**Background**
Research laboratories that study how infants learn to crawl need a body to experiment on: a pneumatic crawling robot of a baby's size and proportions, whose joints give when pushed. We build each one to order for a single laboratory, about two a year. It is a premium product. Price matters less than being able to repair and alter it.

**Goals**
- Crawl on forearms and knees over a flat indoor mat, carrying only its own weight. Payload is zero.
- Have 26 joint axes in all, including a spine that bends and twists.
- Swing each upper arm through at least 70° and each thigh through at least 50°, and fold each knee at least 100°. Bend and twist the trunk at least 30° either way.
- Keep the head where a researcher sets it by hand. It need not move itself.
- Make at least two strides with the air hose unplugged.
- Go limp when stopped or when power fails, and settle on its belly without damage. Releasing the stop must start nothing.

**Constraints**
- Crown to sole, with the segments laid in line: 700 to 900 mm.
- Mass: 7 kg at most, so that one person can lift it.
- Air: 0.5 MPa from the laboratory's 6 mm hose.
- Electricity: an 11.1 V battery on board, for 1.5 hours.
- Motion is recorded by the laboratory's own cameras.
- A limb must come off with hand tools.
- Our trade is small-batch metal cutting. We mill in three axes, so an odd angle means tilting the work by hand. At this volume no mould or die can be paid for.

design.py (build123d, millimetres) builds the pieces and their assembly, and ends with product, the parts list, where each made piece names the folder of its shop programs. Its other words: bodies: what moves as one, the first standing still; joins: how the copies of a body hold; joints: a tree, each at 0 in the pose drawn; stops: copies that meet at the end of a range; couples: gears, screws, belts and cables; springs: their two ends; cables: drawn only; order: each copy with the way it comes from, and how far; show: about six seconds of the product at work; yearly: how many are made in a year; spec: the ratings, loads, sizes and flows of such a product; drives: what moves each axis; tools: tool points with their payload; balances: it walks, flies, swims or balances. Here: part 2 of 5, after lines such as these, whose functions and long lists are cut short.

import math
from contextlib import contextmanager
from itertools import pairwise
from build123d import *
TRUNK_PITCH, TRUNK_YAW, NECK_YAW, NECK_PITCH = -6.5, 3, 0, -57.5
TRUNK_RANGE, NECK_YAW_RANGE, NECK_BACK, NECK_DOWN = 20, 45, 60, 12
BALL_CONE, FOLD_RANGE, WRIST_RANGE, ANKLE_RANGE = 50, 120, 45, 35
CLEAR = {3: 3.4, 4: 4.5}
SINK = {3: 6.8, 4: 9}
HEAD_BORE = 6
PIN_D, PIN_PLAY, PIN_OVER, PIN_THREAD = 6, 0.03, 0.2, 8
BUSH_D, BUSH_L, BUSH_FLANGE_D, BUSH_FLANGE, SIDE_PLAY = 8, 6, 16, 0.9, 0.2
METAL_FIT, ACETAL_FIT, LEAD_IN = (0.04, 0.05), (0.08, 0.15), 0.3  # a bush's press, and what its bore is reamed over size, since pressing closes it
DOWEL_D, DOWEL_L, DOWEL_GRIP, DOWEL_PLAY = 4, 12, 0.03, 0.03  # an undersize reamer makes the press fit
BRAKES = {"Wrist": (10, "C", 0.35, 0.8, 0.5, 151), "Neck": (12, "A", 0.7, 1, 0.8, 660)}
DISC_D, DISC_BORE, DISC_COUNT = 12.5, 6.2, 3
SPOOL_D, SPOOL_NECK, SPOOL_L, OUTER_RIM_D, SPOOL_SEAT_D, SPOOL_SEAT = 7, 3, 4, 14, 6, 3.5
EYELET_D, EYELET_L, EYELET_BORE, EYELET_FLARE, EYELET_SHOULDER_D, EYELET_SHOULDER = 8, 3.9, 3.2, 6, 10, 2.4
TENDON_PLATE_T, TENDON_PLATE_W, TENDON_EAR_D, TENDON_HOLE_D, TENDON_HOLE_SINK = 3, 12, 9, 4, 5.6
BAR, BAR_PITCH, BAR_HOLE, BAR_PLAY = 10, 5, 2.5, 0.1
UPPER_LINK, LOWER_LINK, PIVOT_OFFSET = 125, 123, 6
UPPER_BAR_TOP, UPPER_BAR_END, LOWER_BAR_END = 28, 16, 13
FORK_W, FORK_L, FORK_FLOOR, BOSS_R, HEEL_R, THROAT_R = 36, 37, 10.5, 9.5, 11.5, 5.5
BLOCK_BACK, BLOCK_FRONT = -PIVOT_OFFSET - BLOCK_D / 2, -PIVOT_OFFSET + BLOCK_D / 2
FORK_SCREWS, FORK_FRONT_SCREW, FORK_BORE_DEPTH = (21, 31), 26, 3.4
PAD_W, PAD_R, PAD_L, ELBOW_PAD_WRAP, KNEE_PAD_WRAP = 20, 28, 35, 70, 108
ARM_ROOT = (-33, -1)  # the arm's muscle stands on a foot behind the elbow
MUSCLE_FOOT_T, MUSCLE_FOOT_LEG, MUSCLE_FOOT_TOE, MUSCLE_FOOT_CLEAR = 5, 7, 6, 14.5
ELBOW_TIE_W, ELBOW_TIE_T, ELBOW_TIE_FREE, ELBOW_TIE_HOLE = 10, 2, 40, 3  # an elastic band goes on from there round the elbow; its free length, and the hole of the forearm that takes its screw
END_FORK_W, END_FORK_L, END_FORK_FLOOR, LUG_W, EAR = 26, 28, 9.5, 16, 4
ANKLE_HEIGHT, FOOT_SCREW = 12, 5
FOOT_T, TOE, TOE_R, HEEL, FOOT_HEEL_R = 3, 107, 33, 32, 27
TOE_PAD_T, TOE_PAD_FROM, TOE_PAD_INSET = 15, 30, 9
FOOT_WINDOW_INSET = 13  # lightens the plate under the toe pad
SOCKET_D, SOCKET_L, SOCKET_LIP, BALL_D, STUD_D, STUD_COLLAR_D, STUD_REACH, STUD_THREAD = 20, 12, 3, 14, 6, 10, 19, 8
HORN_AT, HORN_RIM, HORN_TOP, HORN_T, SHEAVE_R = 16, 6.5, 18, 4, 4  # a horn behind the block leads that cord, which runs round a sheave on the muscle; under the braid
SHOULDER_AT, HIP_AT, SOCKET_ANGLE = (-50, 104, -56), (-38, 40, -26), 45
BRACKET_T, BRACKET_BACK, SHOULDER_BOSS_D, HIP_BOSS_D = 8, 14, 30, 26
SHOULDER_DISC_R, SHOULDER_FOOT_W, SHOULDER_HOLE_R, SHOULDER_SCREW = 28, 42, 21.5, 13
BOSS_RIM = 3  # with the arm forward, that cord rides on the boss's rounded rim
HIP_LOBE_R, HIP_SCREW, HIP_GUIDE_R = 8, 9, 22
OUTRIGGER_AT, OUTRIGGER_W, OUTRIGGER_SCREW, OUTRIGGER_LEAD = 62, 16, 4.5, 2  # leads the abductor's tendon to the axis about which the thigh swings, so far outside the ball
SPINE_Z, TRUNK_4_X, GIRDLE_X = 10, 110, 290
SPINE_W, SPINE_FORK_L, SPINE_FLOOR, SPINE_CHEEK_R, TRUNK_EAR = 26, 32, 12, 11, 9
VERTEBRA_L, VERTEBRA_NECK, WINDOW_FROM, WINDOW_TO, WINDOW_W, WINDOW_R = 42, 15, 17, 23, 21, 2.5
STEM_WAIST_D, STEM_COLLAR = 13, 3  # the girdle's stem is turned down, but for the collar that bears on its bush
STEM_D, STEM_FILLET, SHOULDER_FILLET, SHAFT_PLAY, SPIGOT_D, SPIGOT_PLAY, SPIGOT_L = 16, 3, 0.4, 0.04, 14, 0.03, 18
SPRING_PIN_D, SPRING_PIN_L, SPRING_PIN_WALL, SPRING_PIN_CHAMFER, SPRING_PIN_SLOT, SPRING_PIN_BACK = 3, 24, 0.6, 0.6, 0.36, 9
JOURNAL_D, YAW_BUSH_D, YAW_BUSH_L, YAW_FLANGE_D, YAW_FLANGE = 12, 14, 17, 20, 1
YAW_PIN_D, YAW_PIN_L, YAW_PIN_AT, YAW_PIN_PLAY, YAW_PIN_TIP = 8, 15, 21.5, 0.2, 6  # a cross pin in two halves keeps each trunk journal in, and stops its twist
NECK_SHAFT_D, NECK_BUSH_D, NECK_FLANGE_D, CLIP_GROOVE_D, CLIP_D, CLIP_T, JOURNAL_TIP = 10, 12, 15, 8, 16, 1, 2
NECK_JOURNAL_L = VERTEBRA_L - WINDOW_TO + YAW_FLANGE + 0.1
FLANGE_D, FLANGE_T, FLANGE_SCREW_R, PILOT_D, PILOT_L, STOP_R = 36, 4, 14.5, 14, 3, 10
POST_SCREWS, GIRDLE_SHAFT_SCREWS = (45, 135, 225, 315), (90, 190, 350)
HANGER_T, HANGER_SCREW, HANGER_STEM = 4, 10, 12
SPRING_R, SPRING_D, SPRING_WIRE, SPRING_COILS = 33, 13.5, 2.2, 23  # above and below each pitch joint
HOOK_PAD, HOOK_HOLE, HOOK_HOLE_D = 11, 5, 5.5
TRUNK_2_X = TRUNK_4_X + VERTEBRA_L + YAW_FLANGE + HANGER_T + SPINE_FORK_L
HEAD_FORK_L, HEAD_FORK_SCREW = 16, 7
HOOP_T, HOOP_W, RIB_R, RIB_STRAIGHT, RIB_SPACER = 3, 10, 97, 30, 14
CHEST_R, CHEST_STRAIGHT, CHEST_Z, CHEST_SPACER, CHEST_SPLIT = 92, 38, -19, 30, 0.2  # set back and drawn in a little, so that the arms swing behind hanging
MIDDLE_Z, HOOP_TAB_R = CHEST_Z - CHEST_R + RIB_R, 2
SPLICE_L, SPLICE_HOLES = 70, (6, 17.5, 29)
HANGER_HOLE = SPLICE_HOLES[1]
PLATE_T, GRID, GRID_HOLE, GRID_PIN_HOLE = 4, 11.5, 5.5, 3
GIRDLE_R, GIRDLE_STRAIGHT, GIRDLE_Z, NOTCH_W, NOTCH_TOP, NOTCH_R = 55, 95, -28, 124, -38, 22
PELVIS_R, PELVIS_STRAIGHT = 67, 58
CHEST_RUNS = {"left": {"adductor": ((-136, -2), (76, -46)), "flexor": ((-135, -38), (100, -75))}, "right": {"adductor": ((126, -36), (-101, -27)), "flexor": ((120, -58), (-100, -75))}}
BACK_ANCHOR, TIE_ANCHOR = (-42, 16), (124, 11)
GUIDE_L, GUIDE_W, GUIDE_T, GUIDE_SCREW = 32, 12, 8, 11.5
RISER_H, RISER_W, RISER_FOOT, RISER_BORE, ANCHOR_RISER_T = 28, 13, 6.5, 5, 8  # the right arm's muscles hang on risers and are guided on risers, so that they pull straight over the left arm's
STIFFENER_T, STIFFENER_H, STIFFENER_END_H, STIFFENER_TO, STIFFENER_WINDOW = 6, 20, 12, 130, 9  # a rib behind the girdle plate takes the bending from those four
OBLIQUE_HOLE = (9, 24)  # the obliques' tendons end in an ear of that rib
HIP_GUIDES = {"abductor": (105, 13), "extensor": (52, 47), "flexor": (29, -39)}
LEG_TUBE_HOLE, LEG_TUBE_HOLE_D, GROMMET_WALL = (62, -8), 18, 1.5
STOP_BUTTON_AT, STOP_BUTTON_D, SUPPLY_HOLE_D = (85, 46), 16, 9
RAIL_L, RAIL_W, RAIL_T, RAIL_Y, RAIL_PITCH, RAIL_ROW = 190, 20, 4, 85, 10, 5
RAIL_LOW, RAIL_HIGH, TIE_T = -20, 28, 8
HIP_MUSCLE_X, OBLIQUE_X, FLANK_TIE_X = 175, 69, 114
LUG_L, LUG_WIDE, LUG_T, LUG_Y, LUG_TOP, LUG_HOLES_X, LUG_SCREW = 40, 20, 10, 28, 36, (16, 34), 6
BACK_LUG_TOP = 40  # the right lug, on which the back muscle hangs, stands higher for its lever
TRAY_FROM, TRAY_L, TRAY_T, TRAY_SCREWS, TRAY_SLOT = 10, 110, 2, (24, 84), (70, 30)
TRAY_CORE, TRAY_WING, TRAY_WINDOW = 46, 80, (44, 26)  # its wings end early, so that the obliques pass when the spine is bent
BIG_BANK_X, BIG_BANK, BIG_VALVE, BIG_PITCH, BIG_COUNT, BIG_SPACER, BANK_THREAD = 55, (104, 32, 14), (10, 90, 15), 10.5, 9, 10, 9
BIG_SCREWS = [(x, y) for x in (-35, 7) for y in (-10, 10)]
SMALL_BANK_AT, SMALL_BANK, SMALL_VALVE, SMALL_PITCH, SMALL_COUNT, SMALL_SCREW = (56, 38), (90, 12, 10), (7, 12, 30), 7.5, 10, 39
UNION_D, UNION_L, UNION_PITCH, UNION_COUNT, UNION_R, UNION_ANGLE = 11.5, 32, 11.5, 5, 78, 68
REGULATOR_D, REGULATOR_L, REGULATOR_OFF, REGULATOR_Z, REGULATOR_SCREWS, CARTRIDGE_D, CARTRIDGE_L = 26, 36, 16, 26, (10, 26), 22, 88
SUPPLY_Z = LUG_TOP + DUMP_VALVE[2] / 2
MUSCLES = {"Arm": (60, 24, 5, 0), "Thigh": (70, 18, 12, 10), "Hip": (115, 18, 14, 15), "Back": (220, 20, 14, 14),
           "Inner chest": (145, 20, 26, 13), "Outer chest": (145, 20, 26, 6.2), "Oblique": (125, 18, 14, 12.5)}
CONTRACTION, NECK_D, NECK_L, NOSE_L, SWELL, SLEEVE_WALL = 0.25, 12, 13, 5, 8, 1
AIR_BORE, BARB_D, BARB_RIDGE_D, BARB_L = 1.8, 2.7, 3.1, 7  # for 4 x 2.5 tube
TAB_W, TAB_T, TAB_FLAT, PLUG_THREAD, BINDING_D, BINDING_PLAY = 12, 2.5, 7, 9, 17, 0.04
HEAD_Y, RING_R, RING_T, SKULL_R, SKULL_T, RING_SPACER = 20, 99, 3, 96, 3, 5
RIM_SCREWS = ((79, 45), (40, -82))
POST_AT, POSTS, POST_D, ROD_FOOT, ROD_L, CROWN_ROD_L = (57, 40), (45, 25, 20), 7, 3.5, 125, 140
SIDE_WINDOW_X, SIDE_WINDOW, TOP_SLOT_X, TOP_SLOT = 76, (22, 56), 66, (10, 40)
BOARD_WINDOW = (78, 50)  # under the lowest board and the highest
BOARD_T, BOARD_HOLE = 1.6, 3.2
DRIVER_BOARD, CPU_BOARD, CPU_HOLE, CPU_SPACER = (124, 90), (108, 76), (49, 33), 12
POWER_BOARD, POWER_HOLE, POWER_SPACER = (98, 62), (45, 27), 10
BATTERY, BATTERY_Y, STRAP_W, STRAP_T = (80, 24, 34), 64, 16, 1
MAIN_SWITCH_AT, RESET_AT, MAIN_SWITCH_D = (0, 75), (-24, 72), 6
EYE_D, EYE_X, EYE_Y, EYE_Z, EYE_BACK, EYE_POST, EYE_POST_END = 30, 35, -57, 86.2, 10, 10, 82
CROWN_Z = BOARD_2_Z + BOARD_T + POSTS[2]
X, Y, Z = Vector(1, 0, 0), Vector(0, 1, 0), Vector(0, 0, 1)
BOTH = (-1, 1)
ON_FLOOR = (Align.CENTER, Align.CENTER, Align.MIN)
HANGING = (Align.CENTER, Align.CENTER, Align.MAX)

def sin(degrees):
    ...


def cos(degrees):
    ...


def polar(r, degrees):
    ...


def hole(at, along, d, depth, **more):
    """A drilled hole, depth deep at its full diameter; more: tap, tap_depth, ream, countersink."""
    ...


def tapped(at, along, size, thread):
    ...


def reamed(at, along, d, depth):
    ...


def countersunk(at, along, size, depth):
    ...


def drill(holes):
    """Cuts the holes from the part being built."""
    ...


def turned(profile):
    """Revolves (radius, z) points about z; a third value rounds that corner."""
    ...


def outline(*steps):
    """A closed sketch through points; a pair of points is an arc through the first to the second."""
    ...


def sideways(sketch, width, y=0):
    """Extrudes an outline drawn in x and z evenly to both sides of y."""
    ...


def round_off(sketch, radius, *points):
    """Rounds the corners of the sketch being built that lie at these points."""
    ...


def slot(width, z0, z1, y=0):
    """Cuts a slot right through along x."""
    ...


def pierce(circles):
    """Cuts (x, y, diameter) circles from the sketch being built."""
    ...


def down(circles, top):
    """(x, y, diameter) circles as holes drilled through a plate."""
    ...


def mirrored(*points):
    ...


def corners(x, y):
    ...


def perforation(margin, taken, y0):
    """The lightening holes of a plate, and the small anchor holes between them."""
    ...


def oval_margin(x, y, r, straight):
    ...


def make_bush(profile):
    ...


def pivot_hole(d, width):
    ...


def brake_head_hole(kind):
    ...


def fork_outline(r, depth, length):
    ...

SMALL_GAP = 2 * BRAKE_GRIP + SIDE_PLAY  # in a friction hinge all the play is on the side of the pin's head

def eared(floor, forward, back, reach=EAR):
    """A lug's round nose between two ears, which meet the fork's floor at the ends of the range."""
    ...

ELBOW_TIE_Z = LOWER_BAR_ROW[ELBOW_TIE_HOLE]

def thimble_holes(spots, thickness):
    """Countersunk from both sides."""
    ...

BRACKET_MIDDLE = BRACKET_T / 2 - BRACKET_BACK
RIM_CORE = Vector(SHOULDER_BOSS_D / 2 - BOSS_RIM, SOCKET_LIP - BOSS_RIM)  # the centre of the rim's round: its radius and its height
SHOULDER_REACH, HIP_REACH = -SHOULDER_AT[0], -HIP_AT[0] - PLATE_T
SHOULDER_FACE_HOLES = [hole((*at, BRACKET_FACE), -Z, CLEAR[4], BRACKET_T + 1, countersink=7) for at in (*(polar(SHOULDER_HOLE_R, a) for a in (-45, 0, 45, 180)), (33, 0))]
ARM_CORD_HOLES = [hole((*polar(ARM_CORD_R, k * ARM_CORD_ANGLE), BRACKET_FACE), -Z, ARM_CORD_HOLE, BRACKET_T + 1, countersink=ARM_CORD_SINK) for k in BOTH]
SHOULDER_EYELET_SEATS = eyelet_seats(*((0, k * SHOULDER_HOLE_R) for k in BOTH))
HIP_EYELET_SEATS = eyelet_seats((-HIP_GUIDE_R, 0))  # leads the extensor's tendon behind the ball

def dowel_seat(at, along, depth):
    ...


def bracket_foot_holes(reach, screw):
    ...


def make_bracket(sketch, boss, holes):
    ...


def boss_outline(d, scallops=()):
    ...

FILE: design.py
def shoulder_bracket_outline():
    """A disc about the ball, on a foot that reaches the plate."""
    with BuildSketch() as sketch:
        Circle(SHOULDER_DISC_R)
        Rectangle(SHOULDER_REACH, SHOULDER_FOOT_W, align=(Align.MIN, Align.CENTER))
        fillet([v for v in sketch.vertices() if 0 < v.X < SHOULDER_DISC_R and abs(abs(v.Y) - SHOULDER_FOOT_W / 2) < 0.01], 10)
    return sketch.sketch


def hip_bracket_outline():
    """As wide as its boss, with a lobe behind the ball for an eyelet."""
    r = HIP_BOSS_D / 2
    a = 90 + math.degrees(math.asin((r - HIP_LOBE_R) / HIP_GUIDE_R))
    lobe = lambda angle: (HIP_LOBE_R * cos(angle) - HIP_GUIDE_R, HIP_LOBE_R * sin(angle))
    return outline((HIP_REACH, r), (0, r), (polar(r, (90 + a) / 2), polar(r, a)), lobe(a), (lobe(180), lobe(-a)), polar(r, -a), (polar(r, -(90 + a) / 2), (0, -r)), (HIP_REACH, -r))


def make_shoulder_bracket():
    holes = SHOULDER_FACE_HOLES + ARM_CORD_HOLES + sum(SHOULDER_EYELET_SEATS, []) + bracket_foot_holes(SHOULDER_REACH, SHOULDER_SCREW)
    with BuildPart() as bracket:
        add(make_bracket(shoulder_bracket_outline(), boss_outline(SHOULDER_BOSS_D, SHOULDER_EYELET_SEATS[0]), holes))
        on_rim = lambda angle: tuple(RIM_CORE + Vector(polar(BOSS_RIM, angle)))[:2]
        revolve(Plane.XZ * outline(on_rim(0), (on_rim(45), on_rim(90)), (SHOULDER_BOSS_D / 2, SOCKET_LIP)), Axis.Z, mode=Mode.SUBTRACT)
    return bracket.part


def make_hip_bracket():
    return make_bracket(hip_bracket_outline(), boss_outline(HIP_BOSS_D), sum(HIP_EYELET_SEATS, []) + bracket_foot_holes(HIP_REACH, HIP_SCREW))


# The arm's muscle pulls from its foot straight toward the horn. The foot's toe hooks under the bar's end; drawn about the elbow's pivot, with y toward the shoulder
ARM_LEAN = math.degrees(math.atan2(-PIVOT_OFFSET - HORN_AT - ARM_ROOT[0], UPPER_LINK - HORN_TOP - HORN_T - ARM_ROOT[1]))
ARM_WAY, ARM_ACROSS = Vector(sin(ARM_LEAN), cos(ARM_LEAN)), Vector(cos(ARM_LEAN), -sin(ARM_LEAN))
BAR_BACK = -PIVOT_OFFSET - BAR / 2
MUSCLE_FOOT_HOLES = [tapped((BAR_BACK, FORK_FRONT_SCREW, BAR / 2), -X, 3, MUSCLE_FOOT_LEG + 1),
                     hole(Vector(*ARM_ROOT, BAR / 2) - ARM_WAY * MUSCLE_FOOT_T, ARM_WAY, CLEAR[3], MUSCLE_FOOT_T + 1)]


def muscle_foot_outline():
    floor = lambda across, up: tuple(Vector(ARM_ROOT) + ARM_ACROSS * across + ARM_WAY * up)[:2]
    back, toe, riser = BAR_BACK - MUSCLE_FOOT_LEG, BAR_BACK + MUSCLE_FOOT_TOE, BINDING_D / 2 + 1
    tip = math.degrees(math.acos(toe / MUSCLE_FOOT_CLEAR))
    heel = floor(-MUSCLE_FOOT_CLEAR - ARM_ROOT[0], -MUSCLE_FOOT_T)
    return outline((BAR_BACK, FORK_L), (back + 3, FORK_L), (back, FORK_FRONT_SCREW + 3), (back, UPPER_BAR_END + 6), floor(riser, UPPER_BAR_END), floor(riser, 0), floor(-NECK_D / 2, 0),
                   floor(-NECK_D / 2, -MUSCLE_FOOT_T), heel, (-MUSCLE_FOOT_CLEAR, 0), (polar(MUSCLE_FOOT_CLEAR, (180 + tip) / 2), polar(MUSCLE_FOOT_CLEAR, tip)),
                   (toe, UPPER_BAR_END), (BAR_BACK, UPPER_BAR_END))


def make_muscle_foot():
    return make_plate(muscle_foot_outline(), BAR, MUSCLE_FOOT_HOLES)


def egg(x0, r0, x1, r1):
    """Two circles on the x axis and their tangents."""
    a = math.degrees(math.acos((r0 - r1) / (x1 - x0)))
    on = lambda x, r, angle: (x + r * cos(angle), r * sin(angle))
    return outline(on(x0, r0, a), (on(x0, r0, 180), on(x0, r0, -a)), on(x1, r1, -a), (on(x1, r1, 0), on(x1, r1, a)))


FOOT_HOLES = [countersunk((k * FOOT_SCREW, 0, 0), Z, 3, FOOT_T) for k in BOTH]


def foot_outline():
    return egg(FOOT_HEEL_R - HEEL, FOOT_HEEL_R, TOE - TOE_R, TOE_R)


def toe_pad_outline(inset=TOE_PAD_INSET):
    return egg(TOE_PAD_FROM + FOOT_HEEL_R - TOE_PAD_INSET, FOOT_HEEL_R - inset, TOE - TOE_R, TOE_R - inset)


def foot_plate_outline():
    with BuildSketch() as plate:
        add(foot_outline())
        add(toe_pad_outline(FOOT_WINDOW_INSET), mode=Mode.SUBTRACT)
    return plate.sketch


def make_plate(sketch, thickness, holes=()):
    with BuildPart() as plate:
        extrude(sketch, thickness, dir=Z)
        if holes:
            drill(holes)
    return plate.part


def make_foot_plate():
    return make_plate(foot_plate_outline(), FOOT_T, FOOT_HOLES)


def make_toe_pad():
    return make_plate(toe_pad_outline(), TOE_PAD_T)


WRAP_ROWS = ((14, 30, 9), (28, 31, 19), (50, 33, 23), (74, 34, 24), (91, 29.5, 23), (101, 20.5, 18), (105, 13, 8))  # x, half width, height


def make_foot_wrap():
    """Packing tape, wound round the plate and the toe pad."""
    with BuildPart() as wrap:
        for x, half, high in WRAP_ROWS:
            with BuildSketch(Plane.YZ.offset(x)):
                Polygon((-half, -1), (half, -1), (half, FOOT_T + 1), (half * 0.72, high), (-half * 0.72, high), (-half, FOOT_T + 1), align=None)
        loft(ruled=True)
        extrude(foot_outline(), FOOT_T, dir=Z, mode=Mode.SUBTRACT)
        extrude(Plane.XY.offset(FOOT_T) * toe_pad_outline(), TOE_PAD_T, dir=Z, mode=Mode.SUBTRACT)
    return wrap.part


def pad_corners(wrap, r):
    """On the outside of a pad, from the bar up."""
    return (BLOCK_BACK - 6, -PAD_L), polar(r, 205), polar(r, (475 - wrap) / 2), polar(r, 270 - wrap)


def pad_outline(wrap, r):
    """Lies on the back of the tongue, and reaches wrap degrees round the pivot from the bar."""
    low, bend, crest, tip = pad_corners(wrap, r)
    inner = [(BLOCK_BACK, tip[1])] if tip[1] < 0 else [(BLOCK_BACK - 3, tip[1] - 2), (BLOCK_BACK, 0)]
    return outline(*inner, (BLOCK_BACK, -PAD_L), low, bend, (crest, tip))


ELBOW_PAD = (ELBOW_PAD_WRAP, PAD_R - ELBOW_TIE_T)


def elbow_pad_outline():
    return pad_outline(*ELBOW_PAD)


def knee_pad_outline():
    return pad_outline(KNEE_PAD_WRAP, PAD_R)


def make_elbow_pad():
    return make_plate(elbow_pad_outline(), PAD_W)


def make_knee_pad():
    return make_plate(knee_pad_outline(), PAD_W)


# An elbow's tie hangs on a spacer under the muscle's foot, and on another behind the forearm's bar. Folding stretches it from 50 to 95 mm,
# and it straightens the elbow with 0.15 to 0.35 N m, against 0.07 N m of the forearm's weight.
def tie_eyes(fold):
    """The two seats, about the elbow's pivot: where each lies, the way that it looks, and the way that the band leaves it."""
    forearm = lambda *point: Vector(point).rotate(Axis.Z, fold)
    return (Vector(ARM_ROOT) - ARM_WAY * MUSCLE_FOOT_T, -ARM_WAY, ARM_ACROSS), (forearm(BAR_BACK, -LOWER_BAR_END - ELBOW_TIE_Z), forearm(-1, 0), forearm(0, 1))


def make_elbow_tie(fold):
    """As it lies with the elbow folded so far."""
    eyes, half = tie_eyes(fold), ELBOW_TIE_T / 2
    (start, first), (end, last) = ([at + out * SPOOL_NECK / 2 + way * along for along in (-ELBOW_TIE_W / 2, ELBOW_TIE_W / 2 + half)] for at, out, way in eyes)
    low, *crown = (Vector(at).rotate(Axis.Z, fold) for at in pad_corners(ELBOW_PAD_WRAP, PAD_R - half + 0.1))
    path = [first, *crown[::-1], low + (eyes[1][1] - eyes[1][2]) * (half + 0.1)]
    while len(path) > 2 and (path[1] - first).cross(path[2] - first).Z <= 0:  # the band touches the pad only where it bends round it
        del path[1]
    with BuildPart() as tie:
        with BuildSketch(Plane.XZ):
            with BuildLine():
                Polyline(start, *path, last, end)
                offset(amount=half)
            make_face()
        extrude(amount=ELBOW_TIE_W / 2, both=True)
        drill([hole((at.X, 0, at.Y), (out.X, 0, out.Y), HEAD_BORE + 0.1, SPOOL_NECK) for at, out, _ in eyes])
    return tie.part


# ---------------------------------------------------------------- spine


def hanger_screw_holes(z, along):
    return [tapped((*at, z), along, 3, 7) for at in corners(HANGER_SCREW, HANGER_SCREW)]


SPINE_FORK_HOLES = [pivot_hole(PIN_D, SPINE_W)]
SPINE_FORK_END_HOLES = [{**reamed((0, 0, SPINE_FORK_L), -Z, SPIGOT_D, SPINE_FORK_L - SPINE_FLOOR + 1), "countersink": SPIGOT_D + 1}, *hanger_screw_holes(SPINE_FORK_L, -Z)]
SPINE_FORK_PIN_HOLE = hole((SPINE_W / 2, 0, SPINE_FORK_L - SPRING_PIN_BACK), -X, SPRING_PIN_D, SPINE_W + 1, countersink=SPRING_PIN_D + 2 * LEAD_IN)


def spine_fork_outline():
    return fork_outline(SPINE_CHEEK_R, SPINE_W, SPINE_FORK_L)


def make_spine_fork():
    with BuildPart() as fork:
        sideways(spine_fork_outline(), SPINE_W)
        slot(SMALL_GAP, -SPINE_FORK_L, SPINE_FLOOR)
        drill([*SPINE_FORK_HOLES, *SPINE_FORK_END_HOLES, SPINE_FORK_PIN_HOLE])
    return fork.part


HEAD_FORK_HOLES = [countersunk((k * HEAD_FORK_SCREW, 0, SPINE_FLOOR), Z, 3, HEAD_FORK_L - SPINE_FLOOR) for k in BOTH]


def head_fork_outline():
    return fork_outline(SPINE_FLOOR, 2 * SPINE_FLOOR, HEAD_FORK_L)


def make_head_fork():
    with BuildPart() as fork:
        sideways(head_fork_outline(), SPINE_W)
        slot(SMALL_GAP, -HEAD_FORK_L, SPINE_FLOOR, SIDE_PLAY / 2)
        drill([*SPINE_FORK_HOLES, brake_head_hole("Neck"), *HEAD_FORK_HOLES])
    return fork.part


VERTEBRA_PIVOT = pivot_hole(BUSH_D, LUG_W)
VERTEBRA_BORES = [hole((0, 0, -VERTEBRA_L), Z, JOURNAL_D + 0.5, VERTEBRA_L - YAW_PIN_AT + YAW_PIN_TIP), reamed((0, 0, -VERTEBRA_L), Z, YAW_BUSH_D, YAW_BUSH_L)]
VERTEBRA_SCREW_HOLES = hanger_screw_holes(-VERTEBRA_L, Z)
NECK_END_HOLES = [reamed((0, 0, -VERTEBRA_L), Z, NECK_BUSH_D, VERTEBRA_L - WINDOW_TO), dowel_seat((STOP_R, 0, -VERTEBRA_L), Z, DOWEL_L - PLATE_T)]
NECK_BRAKE_Z = -(VERTEBRA_L + WINDOW_TO) / 2
NECK_BRAKE_HOLE = tapped((-SPINE_W / 2, 0, NECK_BRAKE_Z), X, 4, SPINE_W / 2 - 4)


def spine_link_outline(forward, back, ear):
    half = SPINE_W / 2
    return outline(*eared(SPINE_FLOOR, forward, back, ear), (-half, -4), (-half, -VERTEBRA_L), (half, -VERTEBRA_L), (half, -4))


def vertebra_outline():
    return spine_link_outline(TRUNK_RANGE, TRUNK_RANGE, TRUNK_EAR)


def neck_vertebra_outline():
    return spine_link_outline(NECK_DOWN, NECK_BACK, EAR)


def yaw_slot():
    """The journal's cross pin meets its ends."""
    with BuildSketch() as window:
        with Locations((0, -YAW_PIN_AT)):
            SlotOverall(round((SPINE_W * sin(TRUNK_RANGE) + YAW_PIN_D) / cos(TRUNK_RANGE), 1), YAW_PIN_D + YAW_PIN_PLAY)
    return window.sketch


def clip_window():
    with BuildSketch() as window:
        with Locations((0, -(WINDOW_FROM + WINDOW_TO) / 2)):
            RectangleRounded(WINDOW_W, WINDOW_TO - WINDOW_FROM, WINDOW_R)
    return window.sketch


def make_spine_link(sketch, window, holes):
    with BuildPart() as link:
        sideways(sketch, SPINE_W)
        with Locations([(0, k * (LUG_W + SPINE_W) / 2, -VERTEBRA_NECK) for k in BOTH]):
            Box(2 * SPINE_W, SPINE_W, VERTEBRA_L, align=ON_FLOOR, mode=Mode.SUBTRACT)
        extrude(Plane.XZ * window, SPINE_W, both=True, mode=Mode.SUBTRACT)
        drill([VERTEBRA_PIVOT, *holes])
    return link.part


def make_vertebra():
    return make_spine_link(vertebra_outline(), yaw_slot(), VERTEBRA_BORES + VERTEBRA_SCREW_HOLES)


def make_neck_vertebra():
    return make_spine_link(neck_vertebra_outline(), clip_window(), [*NECK_END_HOLES, NECK_BRAKE_HOLE])


def neck_journal(z):
    """From z to the tip: runs in the neck bush, with the groove of a DIN 6799 clip."""
    r, groove = (NECK_SHAFT_D - SHAFT_PLAY) / 2, CLIP_GROOVE_D / 2
    end = NECK_JOURNAL_L + CLIP_T + 0.05
    tip = end + JOURNAL_TIP
    return [(a, z + b) for a, b in ((r, NECK_JOURNAL_L), (groove, NECK_JOURNAL_L), (groove, end), (r, end), (r, tip - 0.5), (r - 0.5, tip), (0, tip))]


YAW_PIN_REACH = YAW_FLANGE + VERTEBRA_L - YAW_PIN_AT


def trunk_journal(z):
    """From the tip up to a shoulder at z."""
    r, tip = (JOURNAL_D - SHAFT_PLAY) / 2, z - YAW_PIN_REACH - YAW_PIN_TIP
    return [(0, tip), (r - 0.5, tip), (r, tip + 0.5), (r, z, 2 * SHOULDER_FILLET), (STEM_D / 2, z)]


def spigot(z):
    """From a shoulder at z. A spine fork slides on, and is turned by hand until the spring pin's holes meet."""
    r = (SPIGOT_D - SPIGOT_PLAY) / 2
    return [(STEM_D / 2, z), (r, z, SHOULDER_FILLET), (r, z + SPIGOT_L - 1), (r - 0.5, z + SPIGOT_L), (0, z + SPIGOT_L)]


def flange_holes(angles, z, along):
    return [tapped((*polar(FLANGE_SCREW_R, a), z), along, 3, FLANGE_T + 1) for a in angles]


def spring_pin_hole(z):
    return hole((0, SPIGOT_D / 2, z + SPRING_PIN_BACK), -Y, SPRING_PIN_D, SPIGOT_D + 1, countersink=SPRING_PIN_D + 2 * LEAD_IN)


def yaw_pin_hole(z):
    return reamed((JOURNAL_D / 2, 0, z - YAW_PIN_REACH), -X, PIN_D, JOURNAL_D + 1)


POST_L = TRUNK_4_X - SPINE_FORK_L
STEM_END = TRUNK_2_X + VERTEBRA_L + YAW_FLANGE - GIRDLE_X
PILOT_R = (PILOT_D - SHAFT_PLAY) / 2
PELVIS_POST = [(0, -PILOT_L), (PILOT_R - 0.5, -PILOT_L), (PILOT_R, 0.5 - PILOT_L), (PILOT_R, 0), (FLANGE_D / 2, 0), (FLANGE_D / 2, FLANGE_T), (STEM_D / 2, FLANGE_T, STEM_FILLET), *spigot(POST_L)]
WAIST_SHAFT = [*trunk_journal(-HANGER_T), *spigot(0)]
GIRDLE_SHAFT = [*trunk_journal(STEM_END), (STEM_D / 2, STEM_END + STEM_COLLAR), (STEM_WAIST_D / 2, STEM_END + 2 * STEM_COLLAR), (STEM_WAIST_D / 2, -FLANGE_T, STEM_FILLET),
                (FLANGE_D / 2, -FLANGE_T), (FLANGE_D / 2, 0), ((NECK_SHAFT_D - SHAFT_PLAY) / 2, 0), *neck_journal(PLATE_T)]
PELVIS_POST_HOLES = [*flange_holes(POST_SCREWS, 0, Z), spring_pin_hole(POST_L)]
WAIST_SHAFT_HOLES = [spring_pin_hole(0), yaw_pin_hole(-HANGER_T)]
GIRDLE_SHAFT_HOLES = [*flange_holes(GIRDLE_SHAFT_SCREWS, -FLANGE_T, Z), yaw_pin_hole(STEM_END)]


def make_shaft(profile, holes):
    with BuildPart() as shaft:
        turned(profile)
        drill(holes)
    return shaft.part


def make_pelvis_post():
    return make_shaft(PELVIS_POST, PELVIS_POST_HOLES)


def make_waist_shaft():
    return make_shaft(WAIST_SHAFT, WAIST_SHAFT_HOLES)


def make_girdle_shaft():
    return make_shaft(GIRDLE_SHAFT, GIRDLE_SHAFT_HOLES)


# Two tension springs centre each pitch joint with 0.2 N m a degree: more than the muscles' thrust takes away, and less than the back muscle has left at the stop.
# Their lengths count inside the hooks, which bear on the hangers' far faces: 90 N with the spine straight and 165 N at the stop, when a hook bears 1100 MPa.
SPRING_SIDES = {"Dorsal spring": 1, "Ventral spring": -1}
SPRING_BORE, HOOK_RISE = SPRING_D - 2 * SPRING_WIRE, 0.6
SPRING_FREE = round((SPRING_COILS + 1) * SPRING_WIRE + 2 * SPRING_BORE)
SPRING_RATE = 81500 * SPRING_WIRE**4 / (8 * (SPRING_D - SPRING_WIRE) ** 3 * SPRING_COILS)


def spring_span(side, pitch):
    """Inside the hooks; the two joints differ by the flange of a yaw bush."""
    z, beyond = side * SPRING_R, HANGER_T + HOOK_RISE
    return (Vector(VERTEBRA_L + YAW_FLANGE / 2 + beyond, 0, z).rotate(Axis.Y, pitch) - Vector(-SPINE_FORK_L - beyond, 0, z)).length


def spring_torque(pitch):
    """N m with which the two springs of a joint resist."""
    return abs(sum(SPRING_RATE * (spring_span(k, pitch) - SPRING_FREE) * math.degrees(spring_span(k, pitch + 0.5) - spring_span(k, pitch - 0.5)) for k in BOTH)) / 1000


def spring_length(piece):
    return round(spring_span(SPRING_SIDES[piece], TRUNK_PITCH), 1)


def make_dorsal_spring():
    return make_sleeve(SPRING_BORE, SPRING_D, spring_length("Dorsal spring"))


def make_ventral_spring():
    return make_sleeve(SPRING_BORE, SPRING_D, spring_length("Ventral spring"))


# ---------------------------------------------------------------- trunk
# Plates lie in x (to the robot's left) and y (to its back), and are thick toward the head.

RIB_TOP, CHEST_TOP = RIB_R - HOOP_W / 2, CHEST_R - HOOP_W / 2
UNION_ROD = (RIB_STRAIGHT + UNION_R * cos(UNION_ANGLE), -UNION_R * sin(UNION_ANGLE))


def hanger_outline(*tops):
    """Takes the hooks of the springs, and has a cross bar at each of these heights for a hoop."""
    with BuildSketch() as hanger:
        RectangleRounded(SPINE_W + 4, SPINE_W + 4, 4)
        with Locations((0, -SPRING_R)):
            Rectangle(HANGER_STEM, SPRING_R + max((SPRING_R, *tops)), align=(Align.CENTER, Align.MIN))
        for top in tops:
            with Locations((0, top)):
                RectangleRounded(2 * HANGER_HOLE + HOOP_W, HOOP_W, 3)
        with Locations([(0, k * SPRING_R) for k in BOTH]):
            SlotCenterToCenter(2 * HOOK_HOLE, HOOK_PAD)
        fillet([v for v in hanger.vertices() if abs(abs(v.X) - HANGER_STEM / 2) < 0.01], 2.5)
        pierce([(0, 0, YAW_FLANGE_D + 0.5), *((*at, HOOK_HOLE_D) for at in corners(HOOK_HOLE, SPRING_R))])
    return hanger.sketch


def hanger_holes(face, along, *tops):
    return [countersunk((*at, face), along, 3, HANGER_T) for at in corners(HANGER_SCREW, HANGER_SCREW)] + down(mirrored(*((HANGER_HOLE, top, CLEAR[3]) for top in tops)), HANGER_T)


CHEST_BAR = CHEST_TOP + CHEST_Z
RIB_HANGER_HOLES, WAIST_HANGER_HOLES, CHEST_HANGER_HOLES = hanger_holes(0, Z, RIB_TOP), hanger_holes(0, Z), hanger_holes(HANGER_T, -Z, CHEST_BAR)


def make_rib_hanger():
    return make_plate(hanger_outline(RIB_TOP), HANGER_T, RIB_HANGER_HOLES)


def make_waist_hanger():
    return make_plate(hanger_outline(), HANGER_T, WAIST_HANGER_HOLES)


def make_chest_hanger():
    return make_plate(hanger_outline(CHEST_BAR), HANGER_T, CHEST_HANGER_HOLES)

def hoop_outline(r, straight, tabs=()):
    """tabs: the places of holes that lie inside the band; a tab reaches in to each."""
    with BuildSketch() as hoop:
        SlotCenterToCenter(2 * straight, 2 * r)
        SlotCenterToCenter(2 * straight, 2 * (r - HOOP_W), mode=Mode.SUBTRACT)
        for at in map(Vector, tabs):
            centre = X * max(-straight, min(at.X, straight))
            root = centre + (at - centre).normalized() * (r - HOOP_W * 0.7)
            SlotCenterPoint((at + root) / 2, at, HOOP_W)
            fillet([v for v in hoop.vertices().sort_by_distance(root) if abs(oval_margin(v.X, v.Y, r - HOOP_W, straight)) < 0.01][:2], HOOP_TAB_R)
    return hoop.sketch


def chest_hoop_outline():
    with BuildSketch() as half:
        add(hoop_outline(CHEST_R, CHEST_STRAIGHT))
        split(bisect_by=Plane.YZ.offset(CHEST_SPLIT))
    return half.sketch


RIB_HOOP_TABS, MIDDLE_HOOP_TABS = mirrored(UNION_ROD), mirrored((HANGER_HOLE, CHEST_BAR - MIDDLE_Z))
RIB_HOOP_HOLES = down(mirrored((HANGER_HOLE, RIB_TOP, CLEAR[3]), (*UNION_ROD, CLEAR[3])), HOOP_T)
MIDDLE_HOOP_HOLES = down([(*at, CLEAR[3]) for at in (*MIDDLE_HOOP_TABS, *mirrored(*((x, -RIB_TOP) for x in SPLICE_HOLES[::2])))], HOOP_T)  # those in its belly clear the tips of the splice's screws
CHEST_HOOP_HOLES = [tapped((x, k * CHEST_TOP, HOOP_T), -Z, 3, HOOP_T + 1) for x in SPLICE_HOLES for k in BOTH]
SPLICE_BAR_HOLES = down(mirrored(*((x, 0, CLEAR[3]) for x in SPLICE_HOLES)), HOOP_T)


def make_rib_hoop():
    return make_plate(hoop_outline(RIB_R, RIB_STRAIGHT, RIB_HOOP_TABS), HOOP_T, RIB_HOOP_HOLES)


def make_middle_hoop():
    return make_plate(hoop_outline(RIB_R, RIB_STRAIGHT, MIDDLE_HOOP_TABS), HOOP_T, MIDDLE_HOOP_HOLES)


def make_chest_hoop_half():
    return make_plate(chest_hoop_outline(), HOOP_T, CHEST_HOOP_HOLES)


def make_flat_bar(size, holes):
    with BuildPart() as bar:
        Box(*size, align=ON_FLOOR)
        drill(holes)
    return bar.part


SPLICE_BAR = (SPLICE_L, HOOP_W, HOOP_T)
GUIDE_BAR = (GUIDE_L, GUIDE_W, GUIDE_T)
OUTRIGGER = (HIP_REACH + OUTRIGGER_W / 2, OUTRIGGER_W, BRACKET_T)
RAIL = (RAIL_L, RAIL_W, RAIL_T)
RAIL_TIE = (TIE_T, RAIL_W, RAIL_HIGH - RAIL_LOW)
MUSCLE_LUG = (LUG_L, LUG_WIDE, LUG_T)
EYE_BLOCK = (EYE_POST, EYE_POST, CROWN_Z - EYE_POST_END)
GUIDE_BAR_HOLES = down(mirrored((GUIDE_SCREW, 0, CLEAR[3])), GUIDE_T) + [reamed((0, 0, GUIDE_T), -Z, EYELET_D, GUIDE_T)]
OUTRIGGER_EYE = (OUTRIGGER_W - OUTRIGGER[0]) / 2
OUTRIGGER_HOLES = [reamed((OUTRIGGER_EYE, 0, z), way, EYELET_D, BRACKET_T) for z, way in ((0, Z), (BRACKET_T, -Z))]
OUTRIGGER_HOLES += [tapped((OUTRIGGER[0] / 2, k * OUTRIGGER_SCREW, BRACKET_T / 2), -X, 3, 9) for k in BOTH]
RAIL_STATIONS = [*range(TIE_T // 2, HIP_MUSCLE_X - RAIL_PITCH, RAIL_PITCH), RAIL_L - TIE_T // 2]
RAIL_HOLES = down([(x - RAIL_L / 2, k * RAIL_ROW, CLEAR[3]) for x in RAIL_STATIONS for k in BOTH] + [(x - RAIL_L / 2, 0, CLEAR[4]) for x in (OBLIQUE_X, HIP_MUSCLE_X)], RAIL_T)
TIE_SCREWS = (16, 32)
RAIL_TIE_HOLES = [tapped((0, k * RAIL_ROW, z), way, 3, 7) for k in BOTH for z, way in ((0, Z), (RAIL_TIE[2], -Z))]
RAIL_TIE_HOLES += [tapped((TIE_T / 2, 0, z), -X, 4, TIE_T + 2) for z in TIE_SCREWS]
MUSCLE_LUG_HOLES = [tapped((-LUG_L / 2, k * LUG_SCREW, LUG_T / 2), X, 3, 7) for k in BOTH] + down([(x - LUG_L / 2, 0, CLEAR[4]) for x in LUG_HOLES_X], LUG_T)
EYE_BLOCK_HOLES = [tapped((0, 0, EYE_BLOCK[2]), -Z, 3, 8), tapped((0, -EYE_POST / 2, EYE_Z - EYE_POST_END), Y, 3, EYE_POST + 1)]


def make_splice_bar():
    return make_flat_bar(SPLICE_BAR, SPLICE_BAR_HOLES)


def make_guide_bar():
    return make_flat_bar(GUIDE_BAR, GUIDE_BAR_HOLES)


def make_outrigger():
    return make_flat_bar(OUTRIGGER, OUTRIGGER_HOLES)


def make_rail():
    return make_flat_bar(RAIL, RAIL_HOLES)


def make_rail_tie():
    return make_flat_bar(RAIL_TIE, RAIL_TIE_HOLES)


def make_muscle_lug():
    return make_flat_bar(MUSCLE_LUG, MUSCLE_LUG_HOLES)


def make_eye_block():
    return make_flat_bar(EYE_BLOCK, EYE_BLOCK_HOLES)


def riser_outline():
    """A column on a foot like a guide bar's, with y up."""
    side = [(GUIDE_L / 2, 0), (GUIDE_L / 2, RISER_FOOT), (RISER_W / 2, RISER_FOOT), (RISER_W / 2, RISER_H)]
    with BuildSketch() as riser:
        Polygon(*side, *((-x, y) for x, y in side[::-1]), align=None)
        round_off(riser, 1.5, *mirrored(side[2]))
    return riser.sketch


def riser_holes(thickness):
    return [hole((k * GUIDE_SCREW, 0, thickness / 2), Y, CLEAR[3], RISER_FOOT + 1) for k in BOTH]


GUIDE_RISER_HOLES = [*riser_holes(GUIDE_W), hole((0, 0, GUIDE_W / 2), Y, RISER_BORE, RISER_H), reamed((0, RISER_H, GUIDE_W / 2), -Y, EYELET_D, EYELET_L + 0.6)]
ANCHOR_RISER_HOLES = [*riser_holes(ANCHOR_RISER_T), tapped((0, RISER_H, ANCHOR_RISER_T / 2), -Y, 4, 12)]


def make_guide_riser():
    return make_plate(riser_outline(), GUIDE_W, GUIDE_RISER_HOLES)


def make_anchor_riser():
    return make_plate(riser_outline(), ANCHOR_RISER_T, ANCHOR_RISER_HOLES)


# The stiffener stands on edge behind the girdle plate, and is drawn with y away from it. It begins under the inner screw of a guide riser.
STIFFENER_START, STIFFENER_Y, _ = Vector(CHEST_RUNS["right"]["adductor"][1]) + X * GUIDE_SCREW
STIFFENER_SCREWS = [i * GRID for i in range(-5, 12, 2)]
STIFFENER_HOLES = [tapped((x, 0, STIFFENER_T / 2), Y, 3, 7) for x in (STIFFENER_START, *STIFFENER_SCREWS)] + thimble_holes(mirrored(OBLIQUE_HOLE), STIFFENER_T)


def stiffener_outline():
    start, ear, top = STIFFENER_START - STIFFENER_T / 2, OBLIQUE_HOLE[0] + TENDON_EAR_D / 2, OBLIQUE_HOLE[1] + TENDON_EAR_D / 2
    with BuildSketch() as rib:
        Polygon((start, 0), (STIFFENER_TO, 0), (STIFFENER_TO, STIFFENER_END_H), (STIFFENER_SCREWS[-3], STIFFENER_H), (ear, STIFFENER_H), (ear, top), (-ear, top), (-ear, STIFFENER_H),
                (STIFFENER_SCREWS[0], STIFFENER_H), (start, STIFFENER_END_H), align=None)
        round_off(rib, TENDON_EAR_D / 2, *mirrored((ear, top)))
        round_off(rib, 3.5, *mirrored((ear, STIFFENER_H)))
        pierce([((a + b) / 2, STIFFENER_H / 2, STIFFENER_WINDOW) for a, b in pairwise(STIFFENER_SCREWS[:-2])])
    return rib.sketch


def make_girdle_stiffener():
    return make_plate(stiffener_outline(), STIFFENER_T, STIFFENER_HOLES)


def bracket_screws(ball, spread):
    """Where the two screws of each ball bracket pass the plate."""
    y, z = ball[1] + BRACKET_MIDDLE * cos(SOCKET_ANGLE), ball[2] - BRACKET_MIDDLE * sin(SOCKET_ANGLE)
    return mirrored(*((y + k * spread * sin(SOCKET_ANGLE), z + k * spread * cos(SOCKET_ANGLE)) for k in BOTH))


def bracket_dowels(ball):
    return [reamed((*at, PLATE_T), -Z, DOWEL_D + DOWEL_PLAY, PLATE_T) for at in bracket_screws(ball, 0)[:2]]


def reserved(holes, washer):
    return [(*h["at"][:2], max(washer, h.get("countersink", 0))) for h in holes]


def foot_screws(at, turn):
    return [(at[0] + x, at[1] + y) for k in BOTH for x, y in [polar(k * GUIDE_SCREW, turn)]]


# What is screwed on the girdle's face: piece, place and turn. The left adductor's guide bar lies across, clear of the shoulder bracket's screws.
GIRDLE_FEET = {"left": [("Guide bar", guide, 90 * (job == "adductor")) for job, (_, guide) in CHEST_RUNS["left"].items()],
               "right": [(piece, at, 0) for run in CHEST_RUNS["right"].values() for piece, at in zip(("Anchor riser", "Guide riser"), run)]}
GIRDLE_ANCHORS = [at for at, _ in CHEST_RUNS["left"].values()] + mirrored(BACK_ANCHOR, TIE_ANCHOR)
THROUGH_SCREW = (STIFFENER_START, STIFFENER_Y)
GIRDLE_FIXINGS = [countersunk((*at, PLATE_T), -Z, 4, PLATE_T) for at in bracket_screws(SHOULDER_AT, SHOULDER_SCREW)]
GIRDLE_FIXINGS += [countersunk((*at, PLATE_T), -Z, 3, PLATE_T) for at in (*(polar(FLANGE_SCREW_R, a) for a in GIRDLE_SHAFT_SCREWS), *((x, STIFFENER_Y) for x in STIFFENER_SCREWS))]
GIRDLE_FIXINGS += [tapped((*at, PLATE_T), -Z, 3, PLATE_T + 1) for feet in GIRDLE_FEET.values() for _, *foot in feet for at in foot_screws(*foot) if at != THROUGH_SCREW]
GIRDLE_FIXINGS += down([(*THROUGH_SCREW, CLEAR[3]), *((*at, CLEAR[4]) for at in GIRDLE_ANCHORS)], PLATE_T) + bracket_dowels(SHOULDER_AT)
GIRDLE_FIXINGS += [reamed((*guide, 0), Z, EYELET_D, PLATE_T) for runs in CHEST_RUNS.values() for _, guide in runs.values()]
GIRDLE_BORE = reamed((0, 0, PLATE_T), -Z, NECK_SHAFT_D, PLATE_T)


def girdle_margin(x, y):
    notch = math.hypot(max(abs(x) - NOTCH_W / 2, 0), max(y - NOTCH_TOP, 0))
    lobe = NOTCH_R - math.hypot(min(abs(x) - NOTCH_W / 2 - NOTCH_R, 0), min(y - GIRDLE_Z + GIRDLE_R - NOTCH_R, 0)) if y < GIRDLE_Z - GIRDLE_R + NOTCH_R else notch
    return min(oval_margin(x, y - GIRDLE_Z, GIRDLE_R, GIRDLE_STRAIGHT), notch, lobe)


GIRDLE_GRID, GIRDLE_PIN_GRID = perforation(girdle_margin, [(0, 0, FLANGE_D), *reserved(GIRDLE_FIXINGS, 5), *((*at, RISER_H) for _, at, _ in GIRDLE_FEET["right"])], GIRDLE_Z + GRID / 4)
GIRDLE_HOLES = [GIRDLE_BORE, *GIRDLE_FIXINGS]
STOP_SLOT = DOWEL_D + 0.4


def girdle_outline():
    with BuildSketch() as plate:
        with Locations((0, GIRDLE_Z)):
            SlotCenterToCenter(2 * GIRDLE_STRAIGHT, 2 * GIRDLE_R)
        with Locations((0, NOTCH_TOP)):
            Rectangle(NOTCH_W, GIRDLE_R, align=(Align.CENTER, Align.MAX), mode=Mode.SUBTRACT)
        fillet([v for v in plate.vertices() if abs(abs(v.X) - NOTCH_W / 2) < 0.01], NOTCH_R)
        end = NECK_YAW_RANGE - math.degrees((STOP_SLOT - DOWEL_D) / 2 / STOP_R)  # the neck's stop pin runs in this slot
        SlotArc(Edge.make_three_point_arc(polar(STOP_R, 270 - end), (0, -STOP_R), polar(STOP_R, 270 + end)), STOP_SLOT, mode=Mode.SUBTRACT)
        pierce(GIRDLE_GRID)
    return plate.sketch


def make_perforated(sketch, pin_holes, holes):
    with BuildPart() as plate:
        with BuildSketch():
            add(sketch)
            pierce(pin_holes)
        extrude(amount=PLATE_T)
        drill(holes)
    return plate.part


def make_girdle_plate():
    return make_perforated(girdle_outline(), GIRDLE_PIN_GRID, GIRDLE_HOLES)


POST_SCREW_SPOTS = [(x, y + SPINE_Z) for x, y in (polar(FLANGE_SCREW_R, a) for a in POST_SCREWS)]
TIE_SCREW_SPOTS = mirrored(*((RAIL_Y, RAIL_LOW + z) for z in TIE_SCREWS))
LUG_TOPS = {-1: BACK_LUG_TOP, 1: LUG_TOP}
LUG_SCREW_SPOTS = [(side * LUG_Y + k * LUG_SCREW, top - LUG_T / 2) for side, top in LUG_TOPS.items() for k in BOTH]
OUTRIGGER_FACE = (HIP_AT[1] + OUTRIGGER_AT + OUTRIGGER_LEAD * cos(SOCKET_ANGLE), HIP_AT[2] + OUTRIGGER_LEAD * sin(SOCKET_ANGLE))
OUTRIGGER_SCREW_SPOTS = mirrored(*(tuple(Vector(OUTRIGGER_FACE) + Vector(BRACKET_T / 2, k * OUTRIGGER_SCREW).rotate(Axis.Z, SOCKET_ANGLE))[:2] for k in BOTH))
REGULATOR_SCREW_SPOTS = [(0, REGULATOR_Z + z) for z in REGULATOR_SCREWS]
PELVIS_HOLES = down([(*at, CLEAR[3]) for at in POST_SCREW_SPOTS + LUG_SCREW_SPOTS + OUTRIGGER_SCREW_SPOTS], PLATE_T) + bracket_dowels(HIP_AT)
PELVIS_HOLES += down([(*at, CLEAR[4]) for at in TIE_SCREW_SPOTS + REGULATOR_SCREW_SPOTS + bracket_screws(HIP_AT, HIP_SCREW)], PLATE_T)
PELVIS_HOLES += [reamed((0, SPINE_Z, PLATE_T), -Z, PILOT_D, PLATE_T), *(reamed((*at, 0), Z, EYELET_D, PLATE_T) for at in mirrored(*HIP_GUIDES.values()))]
PELVIS_PORTS = [(LUG_Y, SUPPLY_Z, SUPPLY_HOLE_D), (*STOP_BUTTON_AT, STOP_BUTTON_D + 0.3), *mirrored((*LEG_TUBE_HOLE, LEG_TUBE_HOLE_D))]
PELVIS_GRID, PELVIS_PIN_GRID = perforation(lambda x, y: oval_margin(x, y, PELVIS_R, PELVIS_STRAIGHT),
                                           [(0, SPINE_Z, FLANGE_D), *((x, y, d + 3) for x, y, d in PELVIS_PORTS), *reserved(PELVIS_HOLES, 6)], 0)


def pelvis_outline():
    with BuildSketch() as plate:
        SlotCenterToCenter(2 * PELVIS_STRAIGHT, 2 * PELVIS_R)
        pierce(PELVIS_GRID + PELVIS_PORTS)
    return plate.sketch


def make_pelvis_plate():
    return make_perforated(pelvis_outline(), PELVIS_PIN_GRID, PELVIS_HOLES)


TRAY_RAIL_SPOTS = [(x, k * (RAIL_Y + RAIL_ROW)) for x in TRAY_SCREWS for k in BOTH]
BIG_BANK_SPOTS = [(BIG_BANK_X + x, y) for x, y in BIG_SCREWS]
SMALL_BANK_SPOTS = [(SMALL_BANK_AT[0] + k * SMALL_SCREW, side * SMALL_BANK_AT[1]) for side in BOTH for k in BOTH]


def tray_outline():
    """Carries the three valve banks."""
    with BuildSketch() as tray:
        with Locations((TRAY_FROM, 0)):
            Rectangle(TRAY_L, 2 * TRAY_CORE, align=(Align.MIN, Align.CENTER))
            Rectangle(TRAY_WING, 2 * RAIL_Y + RAIL_W, align=(Align.MIN, Align.CENTER))
        fillet(tray.vertices(), 4)
        with Locations([(TRAY_FROM + TRAY_WING / 2 - 8, k * (TRAY_CORE + TRAY_WINDOW[1] / 2 + 2)) for k in BOTH]):
            RectangleRounded(*TRAY_WINDOW, 6, mode=Mode.SUBTRACT)
        with Locations((TRAY_SLOT[0], 0)):  # room for a spring of the spine and its hanger
            RectangleRounded(TRAY_L, TRAY_SLOT[1], 4, align=(Align.MIN, Align.CENTER), mode=Mode.SUBTRACT)
        pierce([(sum(at[0] for at in BIG_BANK_SPOTS) / 4, 0, 30), *((*at, CLEAR[3]) for at in (*TRAY_RAIL_SPOTS, *BIG_BANK_SPOTS, *SMALL_BANK_SPOTS))])
        pierce([(OBLIQUE_X, k * RAIL_Y, SINK[4]) for k in BOTH])  # room for the heads of the obliques' screws
    return tray.sketch


def make_valve_tray():
    return make_plate(tray_outline(), TRAY_T)


# ---------------------------------------------------------------- head


def head_disc(r, windows, circles, ports=()):
    with BuildSketch() as disc:
        Circle(r)
        for x, y, w, h, corner in windows:
            with Locations((x, y)):
                RectangleRounded(w, h, corner, mode=Mode.SUBTRACT)
        pierce([*ports, *((*at, CLEAR[3]) for at in circles)])
    return disc.sketch


SIDE_WINDOWS = mirrored((SIDE_WINDOW_X, 0, *SIDE_WINDOW, 10))
STRAP_SLOTS = [(0, BATTERY_Y + k * (BATTERY[1] + STRAP_T) / 2, STRAP_W + 2, 3, 1) for k in BOTH]
HEAD_FORK_SPOTS = [(0, HEAD_Y + k * HEAD_FORK_SCREW) for k in BOTH]
EYE_BLOCK_Y = EYE_Y + EYE_BACK + EYE_POST / 2


def head_ring_outline():
    return head_disc(RING_R, [*SIDE_WINDOWS, (0, -36, 116, 88, 36), (0, 57, 108, 50, 24)], mirrored(*RIM_SCREWS) + HEAD_FORK_SPOTS, mirrored((70, -46, 18)))


def skull_plate_outline():
    return head_disc(SKULL_R, [*SIDE_WINDOWS, *STRAP_SLOTS, (0, 0, *BOARD_WINDOW, 10)], mirrored(*RIM_SCREWS) + corners(*POST_AT) + corners(*POWER_HOLE))


def crown_plate_outline():
    return head_disc(SKULL_R, [*mirrored((TOP_SLOT_X, 0, *TOP_SLOT, 4)), (0, 0, *BOARD_WINDOW, 10)], corners(*POST_AT) + corners(*CPU_HOLE) + mirrored((EYE_X, EYE_BLOCK_Y)), [(*at, MAIN_SWITCH_D + 0.3) for at in (MAIN_SWITCH_AT, RESET_AT)])


def make_head_ring():
    return make_plate(head_ring_outline(), RING_T)


def make_skull_plate():
    return make_plate(skull_plate_outline(), SKULL_T)


def make_crown_plate():
    return make_plate(crown_plate_outline(), SKULL_T)


PUPIL_SEAT = EYE_D / 2 - 3.3


def make_eye():
    """Looks along +z. The head of its black screw is the pupil."""
    with BuildPart() as eye:
        Sphere(EYE_D / 2)
        split(bisect_by=Plane.XY.offset(-EYE_BACK))
        Cylinder(CLEAR[3] / 2, EYE_D, mode=Mode.SUBTRACT)
        with Locations((0, 0, PUPIL_SEAT)):
            Cylinder(HEAD_BORE / 2, EYE_D, align=ON_FLOOR, mode=Mode.SUBTRACT)
    return eye.part


def make_board(size, hole_at):
    with BuildPart() as board:
        with BuildSketch():
            Rectangle(*size)
            pierce([(*at, BOARD_HOLE) for at in corners(*hole_at)])
        extrude(amount=BOARD_T)
    return board.part


def make_driver_board():
    return make_board(DRIVER_BOARD, POST_AT)


def make_controller_board():
    return make_board(CPU_BOARD, CPU_HOLE)


def make_power_board():
    return make_board(POWER_BOARD, POWER_HOLE)


# ---------------------------------------------------------------- bought parts


def make_screw(kind, d, length):
    key = {3: 2, 4: 2.5}[d] + 0.5 * (kind == "ISO4762")
    if kind == "ISO4762":
        r = {3: 2.75, 4: 3.5}[d]
        head, top = [(d / 2, 0), (r, 0), (r, 0.9 * d), (r - 0.1 * d, d)], d
    elif kind == "ISO7380":
        top = 0.55 * d
        head = [(d / 2, 0), (0.95 * d, 0), (0.95 * d, 0.08 * d), (0.75 * d, 0.35 * d), (0.42 * d, top)]
    else:
        head, top = [(d / 2, -0.62 * d), (1.12 * d, 0)], 0
    with BuildPart() as screw:
        turned([(0, -length), (0.38 * d, -length), (d / 2, 0.12 * d - length), *head, (0, top)])
        with BuildSketch(Plane.XY.offset(top)):
            RegularPolygon(key / 2, 6, major_radius=False)
        extrude(amount=-0.4 * d, mode=Mode.SUBTRACT)
    return screw.part


NUT = {3: (5.5, 2.4, 4), 4: (7, 3.2, 5)}  # across flats, height, height with a nylon insert
WASHER = {3: (3.2, 9, 0.8), 4: (4.3, 12, 1)}


def make_nut(d, locking=False):
    flats, height, locking_height = NUT[d]
    with BuildPart() as nut:
        with BuildSketch():
            RegularPolygon(flats / 2, 6, major_radius=False)
        extrude(amount=height)
        if locking:
            Cylinder(flats / 2 - 0.2, locking_height, align=ON_FLOOR)
        Cylinder(d / 2, locking_height, align=ON_FLOOR, mode=Mode.SUBTRACT)
    return nut.part


def make_sleeve(bore, d, length):
    with BuildPart() as sleeve:
        Cylinder(d / 2, length, align=ON_FLOOR)
        Cylinder(bore / 2, length, align=ON_FLOOR, mode=Mode.SUBTRACT)
    return sleeve.part


def make_rod(d, length, align):
    with BuildPart() as rod:
        Cylinder(d / 2, length, align=align)
        chamfer(rod.edges().filter_by(GeomType.CIRCLE), LEAD_IN)
    return rod.part


def make_spring_pin():
    with BuildPart() as pin:
        with Locations((0, 0, -SPRING_PIN_L / 2)):
            Cylinder(SPRING_PIN_D / 2, SPRING_PIN_L)
            chamfer(pin.edges().filter_by(GeomType.CIRCLE), SPRING_PIN_CHAMFER, 0.5 * SPRING_PIN_WALL)
            Cylinder(SPRING_PIN_D / 2 - SPRING_PIN_WALL, SPRING_PIN_L, mode=Mode.SUBTRACT)
        with Locations((0, -SPRING_PIN_D / 2, -SPRING_PIN_L / 2)):
            Box(SPRING_PIN_SLOT, SPRING_PIN_D, SPRING_PIN_L, mode=Mode.SUBTRACT)
    return pin.part


def make_e_clip():
    with BuildPart() as clip:
        add(make_sleeve(CLIP_GROOVE_D, CLIP_D, CLIP_T))
        Box(CLIP_D, CLIP_GROOVE_D - 1.2, 3 * CLIP_T, align=(Align.MIN, Align.CENTER, Align.CENTER), mode=Mode.SUBTRACT)
    return clip.part


def make_disc_spring(kind):
    """At its free height, its rim on z = 0."""
    _, _, t, free, _, _ = BRAKES[kind]
    with BuildPart() as disc:
        turned([(DISC_D / 2, 0), (DISC_D / 2, t), (DISC_BORE / 2, free), (DISC_BORE / 2, free - t)])
    return disc.part


def make_yaw_bush():
    r, end = YAW_BUSH_D / 2, YAW_FLANGE - YAW_BUSH_L
    return make_bush([(JOURNAL_D / 2, end), (r - LEAD_IN, end), (r, end + 0.6), (r, 0), (YAW_FLANGE_D / 2, 0), (YAW_FLANGE_D / 2, YAW_FLANGE), (JOURNAL_D / 2, YAW_FLANGE, 0.9)])


def make_ball_socket():
    with BuildPart() as socket:
        with Locations((0, 0, SOCKET_LIP)):
            Cylinder(SOCKET_D / 2, SOCKET_L, align=HANGING)
        Sphere(BALL_D / 2 + 0.03, mode=Mode.SUBTRACT)
        with Locations((0, 0, 1)):
            Cone(*((STUD_D / 2 + 0.1 + z * sin(BALL_CONE)) / cos(BALL_CONE) for z in (1, 1 + SOCKET_LIP)), SOCKET_LIP, align=ON_FLOOR, mode=Mode.SUBTRACT)
        Cylinder(2.5, SOCKET_L, align=HANGING, mode=Mode.SUBTRACT)  # the key's way to the ball
    return socket.part


def make_ball_stud():
    neck, collar, end = STUD_D / 2, STUD_COLLAR_D / 2, STUD_REACH + STUD_THREAD
    with BuildPart() as stud:
        Sphere(BALL_D / 2)
        turned([(0, 0), (neck, 0), (neck, 10.5, 3), (collar, 14), (collar, STUD_REACH), (3, STUD_REACH), (3, end - 0.5), (2.5, end), (0, end)])
        with Locations([(k * collar, 0, STUD_REACH - 3) for k in BOTH]):  # flats for an 8 mm spanner
            Box(2, 8, 4, mode=Mode.SUBTRACT)
        with BuildSketch(Plane.XY.offset(-BALL_D / 2)):  # a 4 mm key screws it in from behind the bracket
            RegularPolygon(2, 6, major_radius=False)
        extrude(amount=4, mode=Mode.SUBTRACT)
    return stud.part


def stroke(kind):
    return MUSCLES[kind][0] * CONTRACTION


def barb_profile():
    """From its root at z = 0."""
    r, ridge = BARB_D / 2, BARB_RIDGE_D / 2
    return [(AIR_BORE / 2, -1), (r, -1), (r, 2), (ridge, 2), (r, 4.5), (ridge, 4.5), (r - 0.15, BARB_L), (AIR_BORE / 2, BARB_L)]


def barb_plane(kind):
    """At the barb's root: beside the plug of a muscle that stands on a foot, or else over the tail."""
    _, _, tail, rise = MUSCLES[kind]
    return Plane((tail, 0, 0), z_dir=-X) if rise else Plane((tail / 2, 0, NECK_D / 2), z_dir=Z)
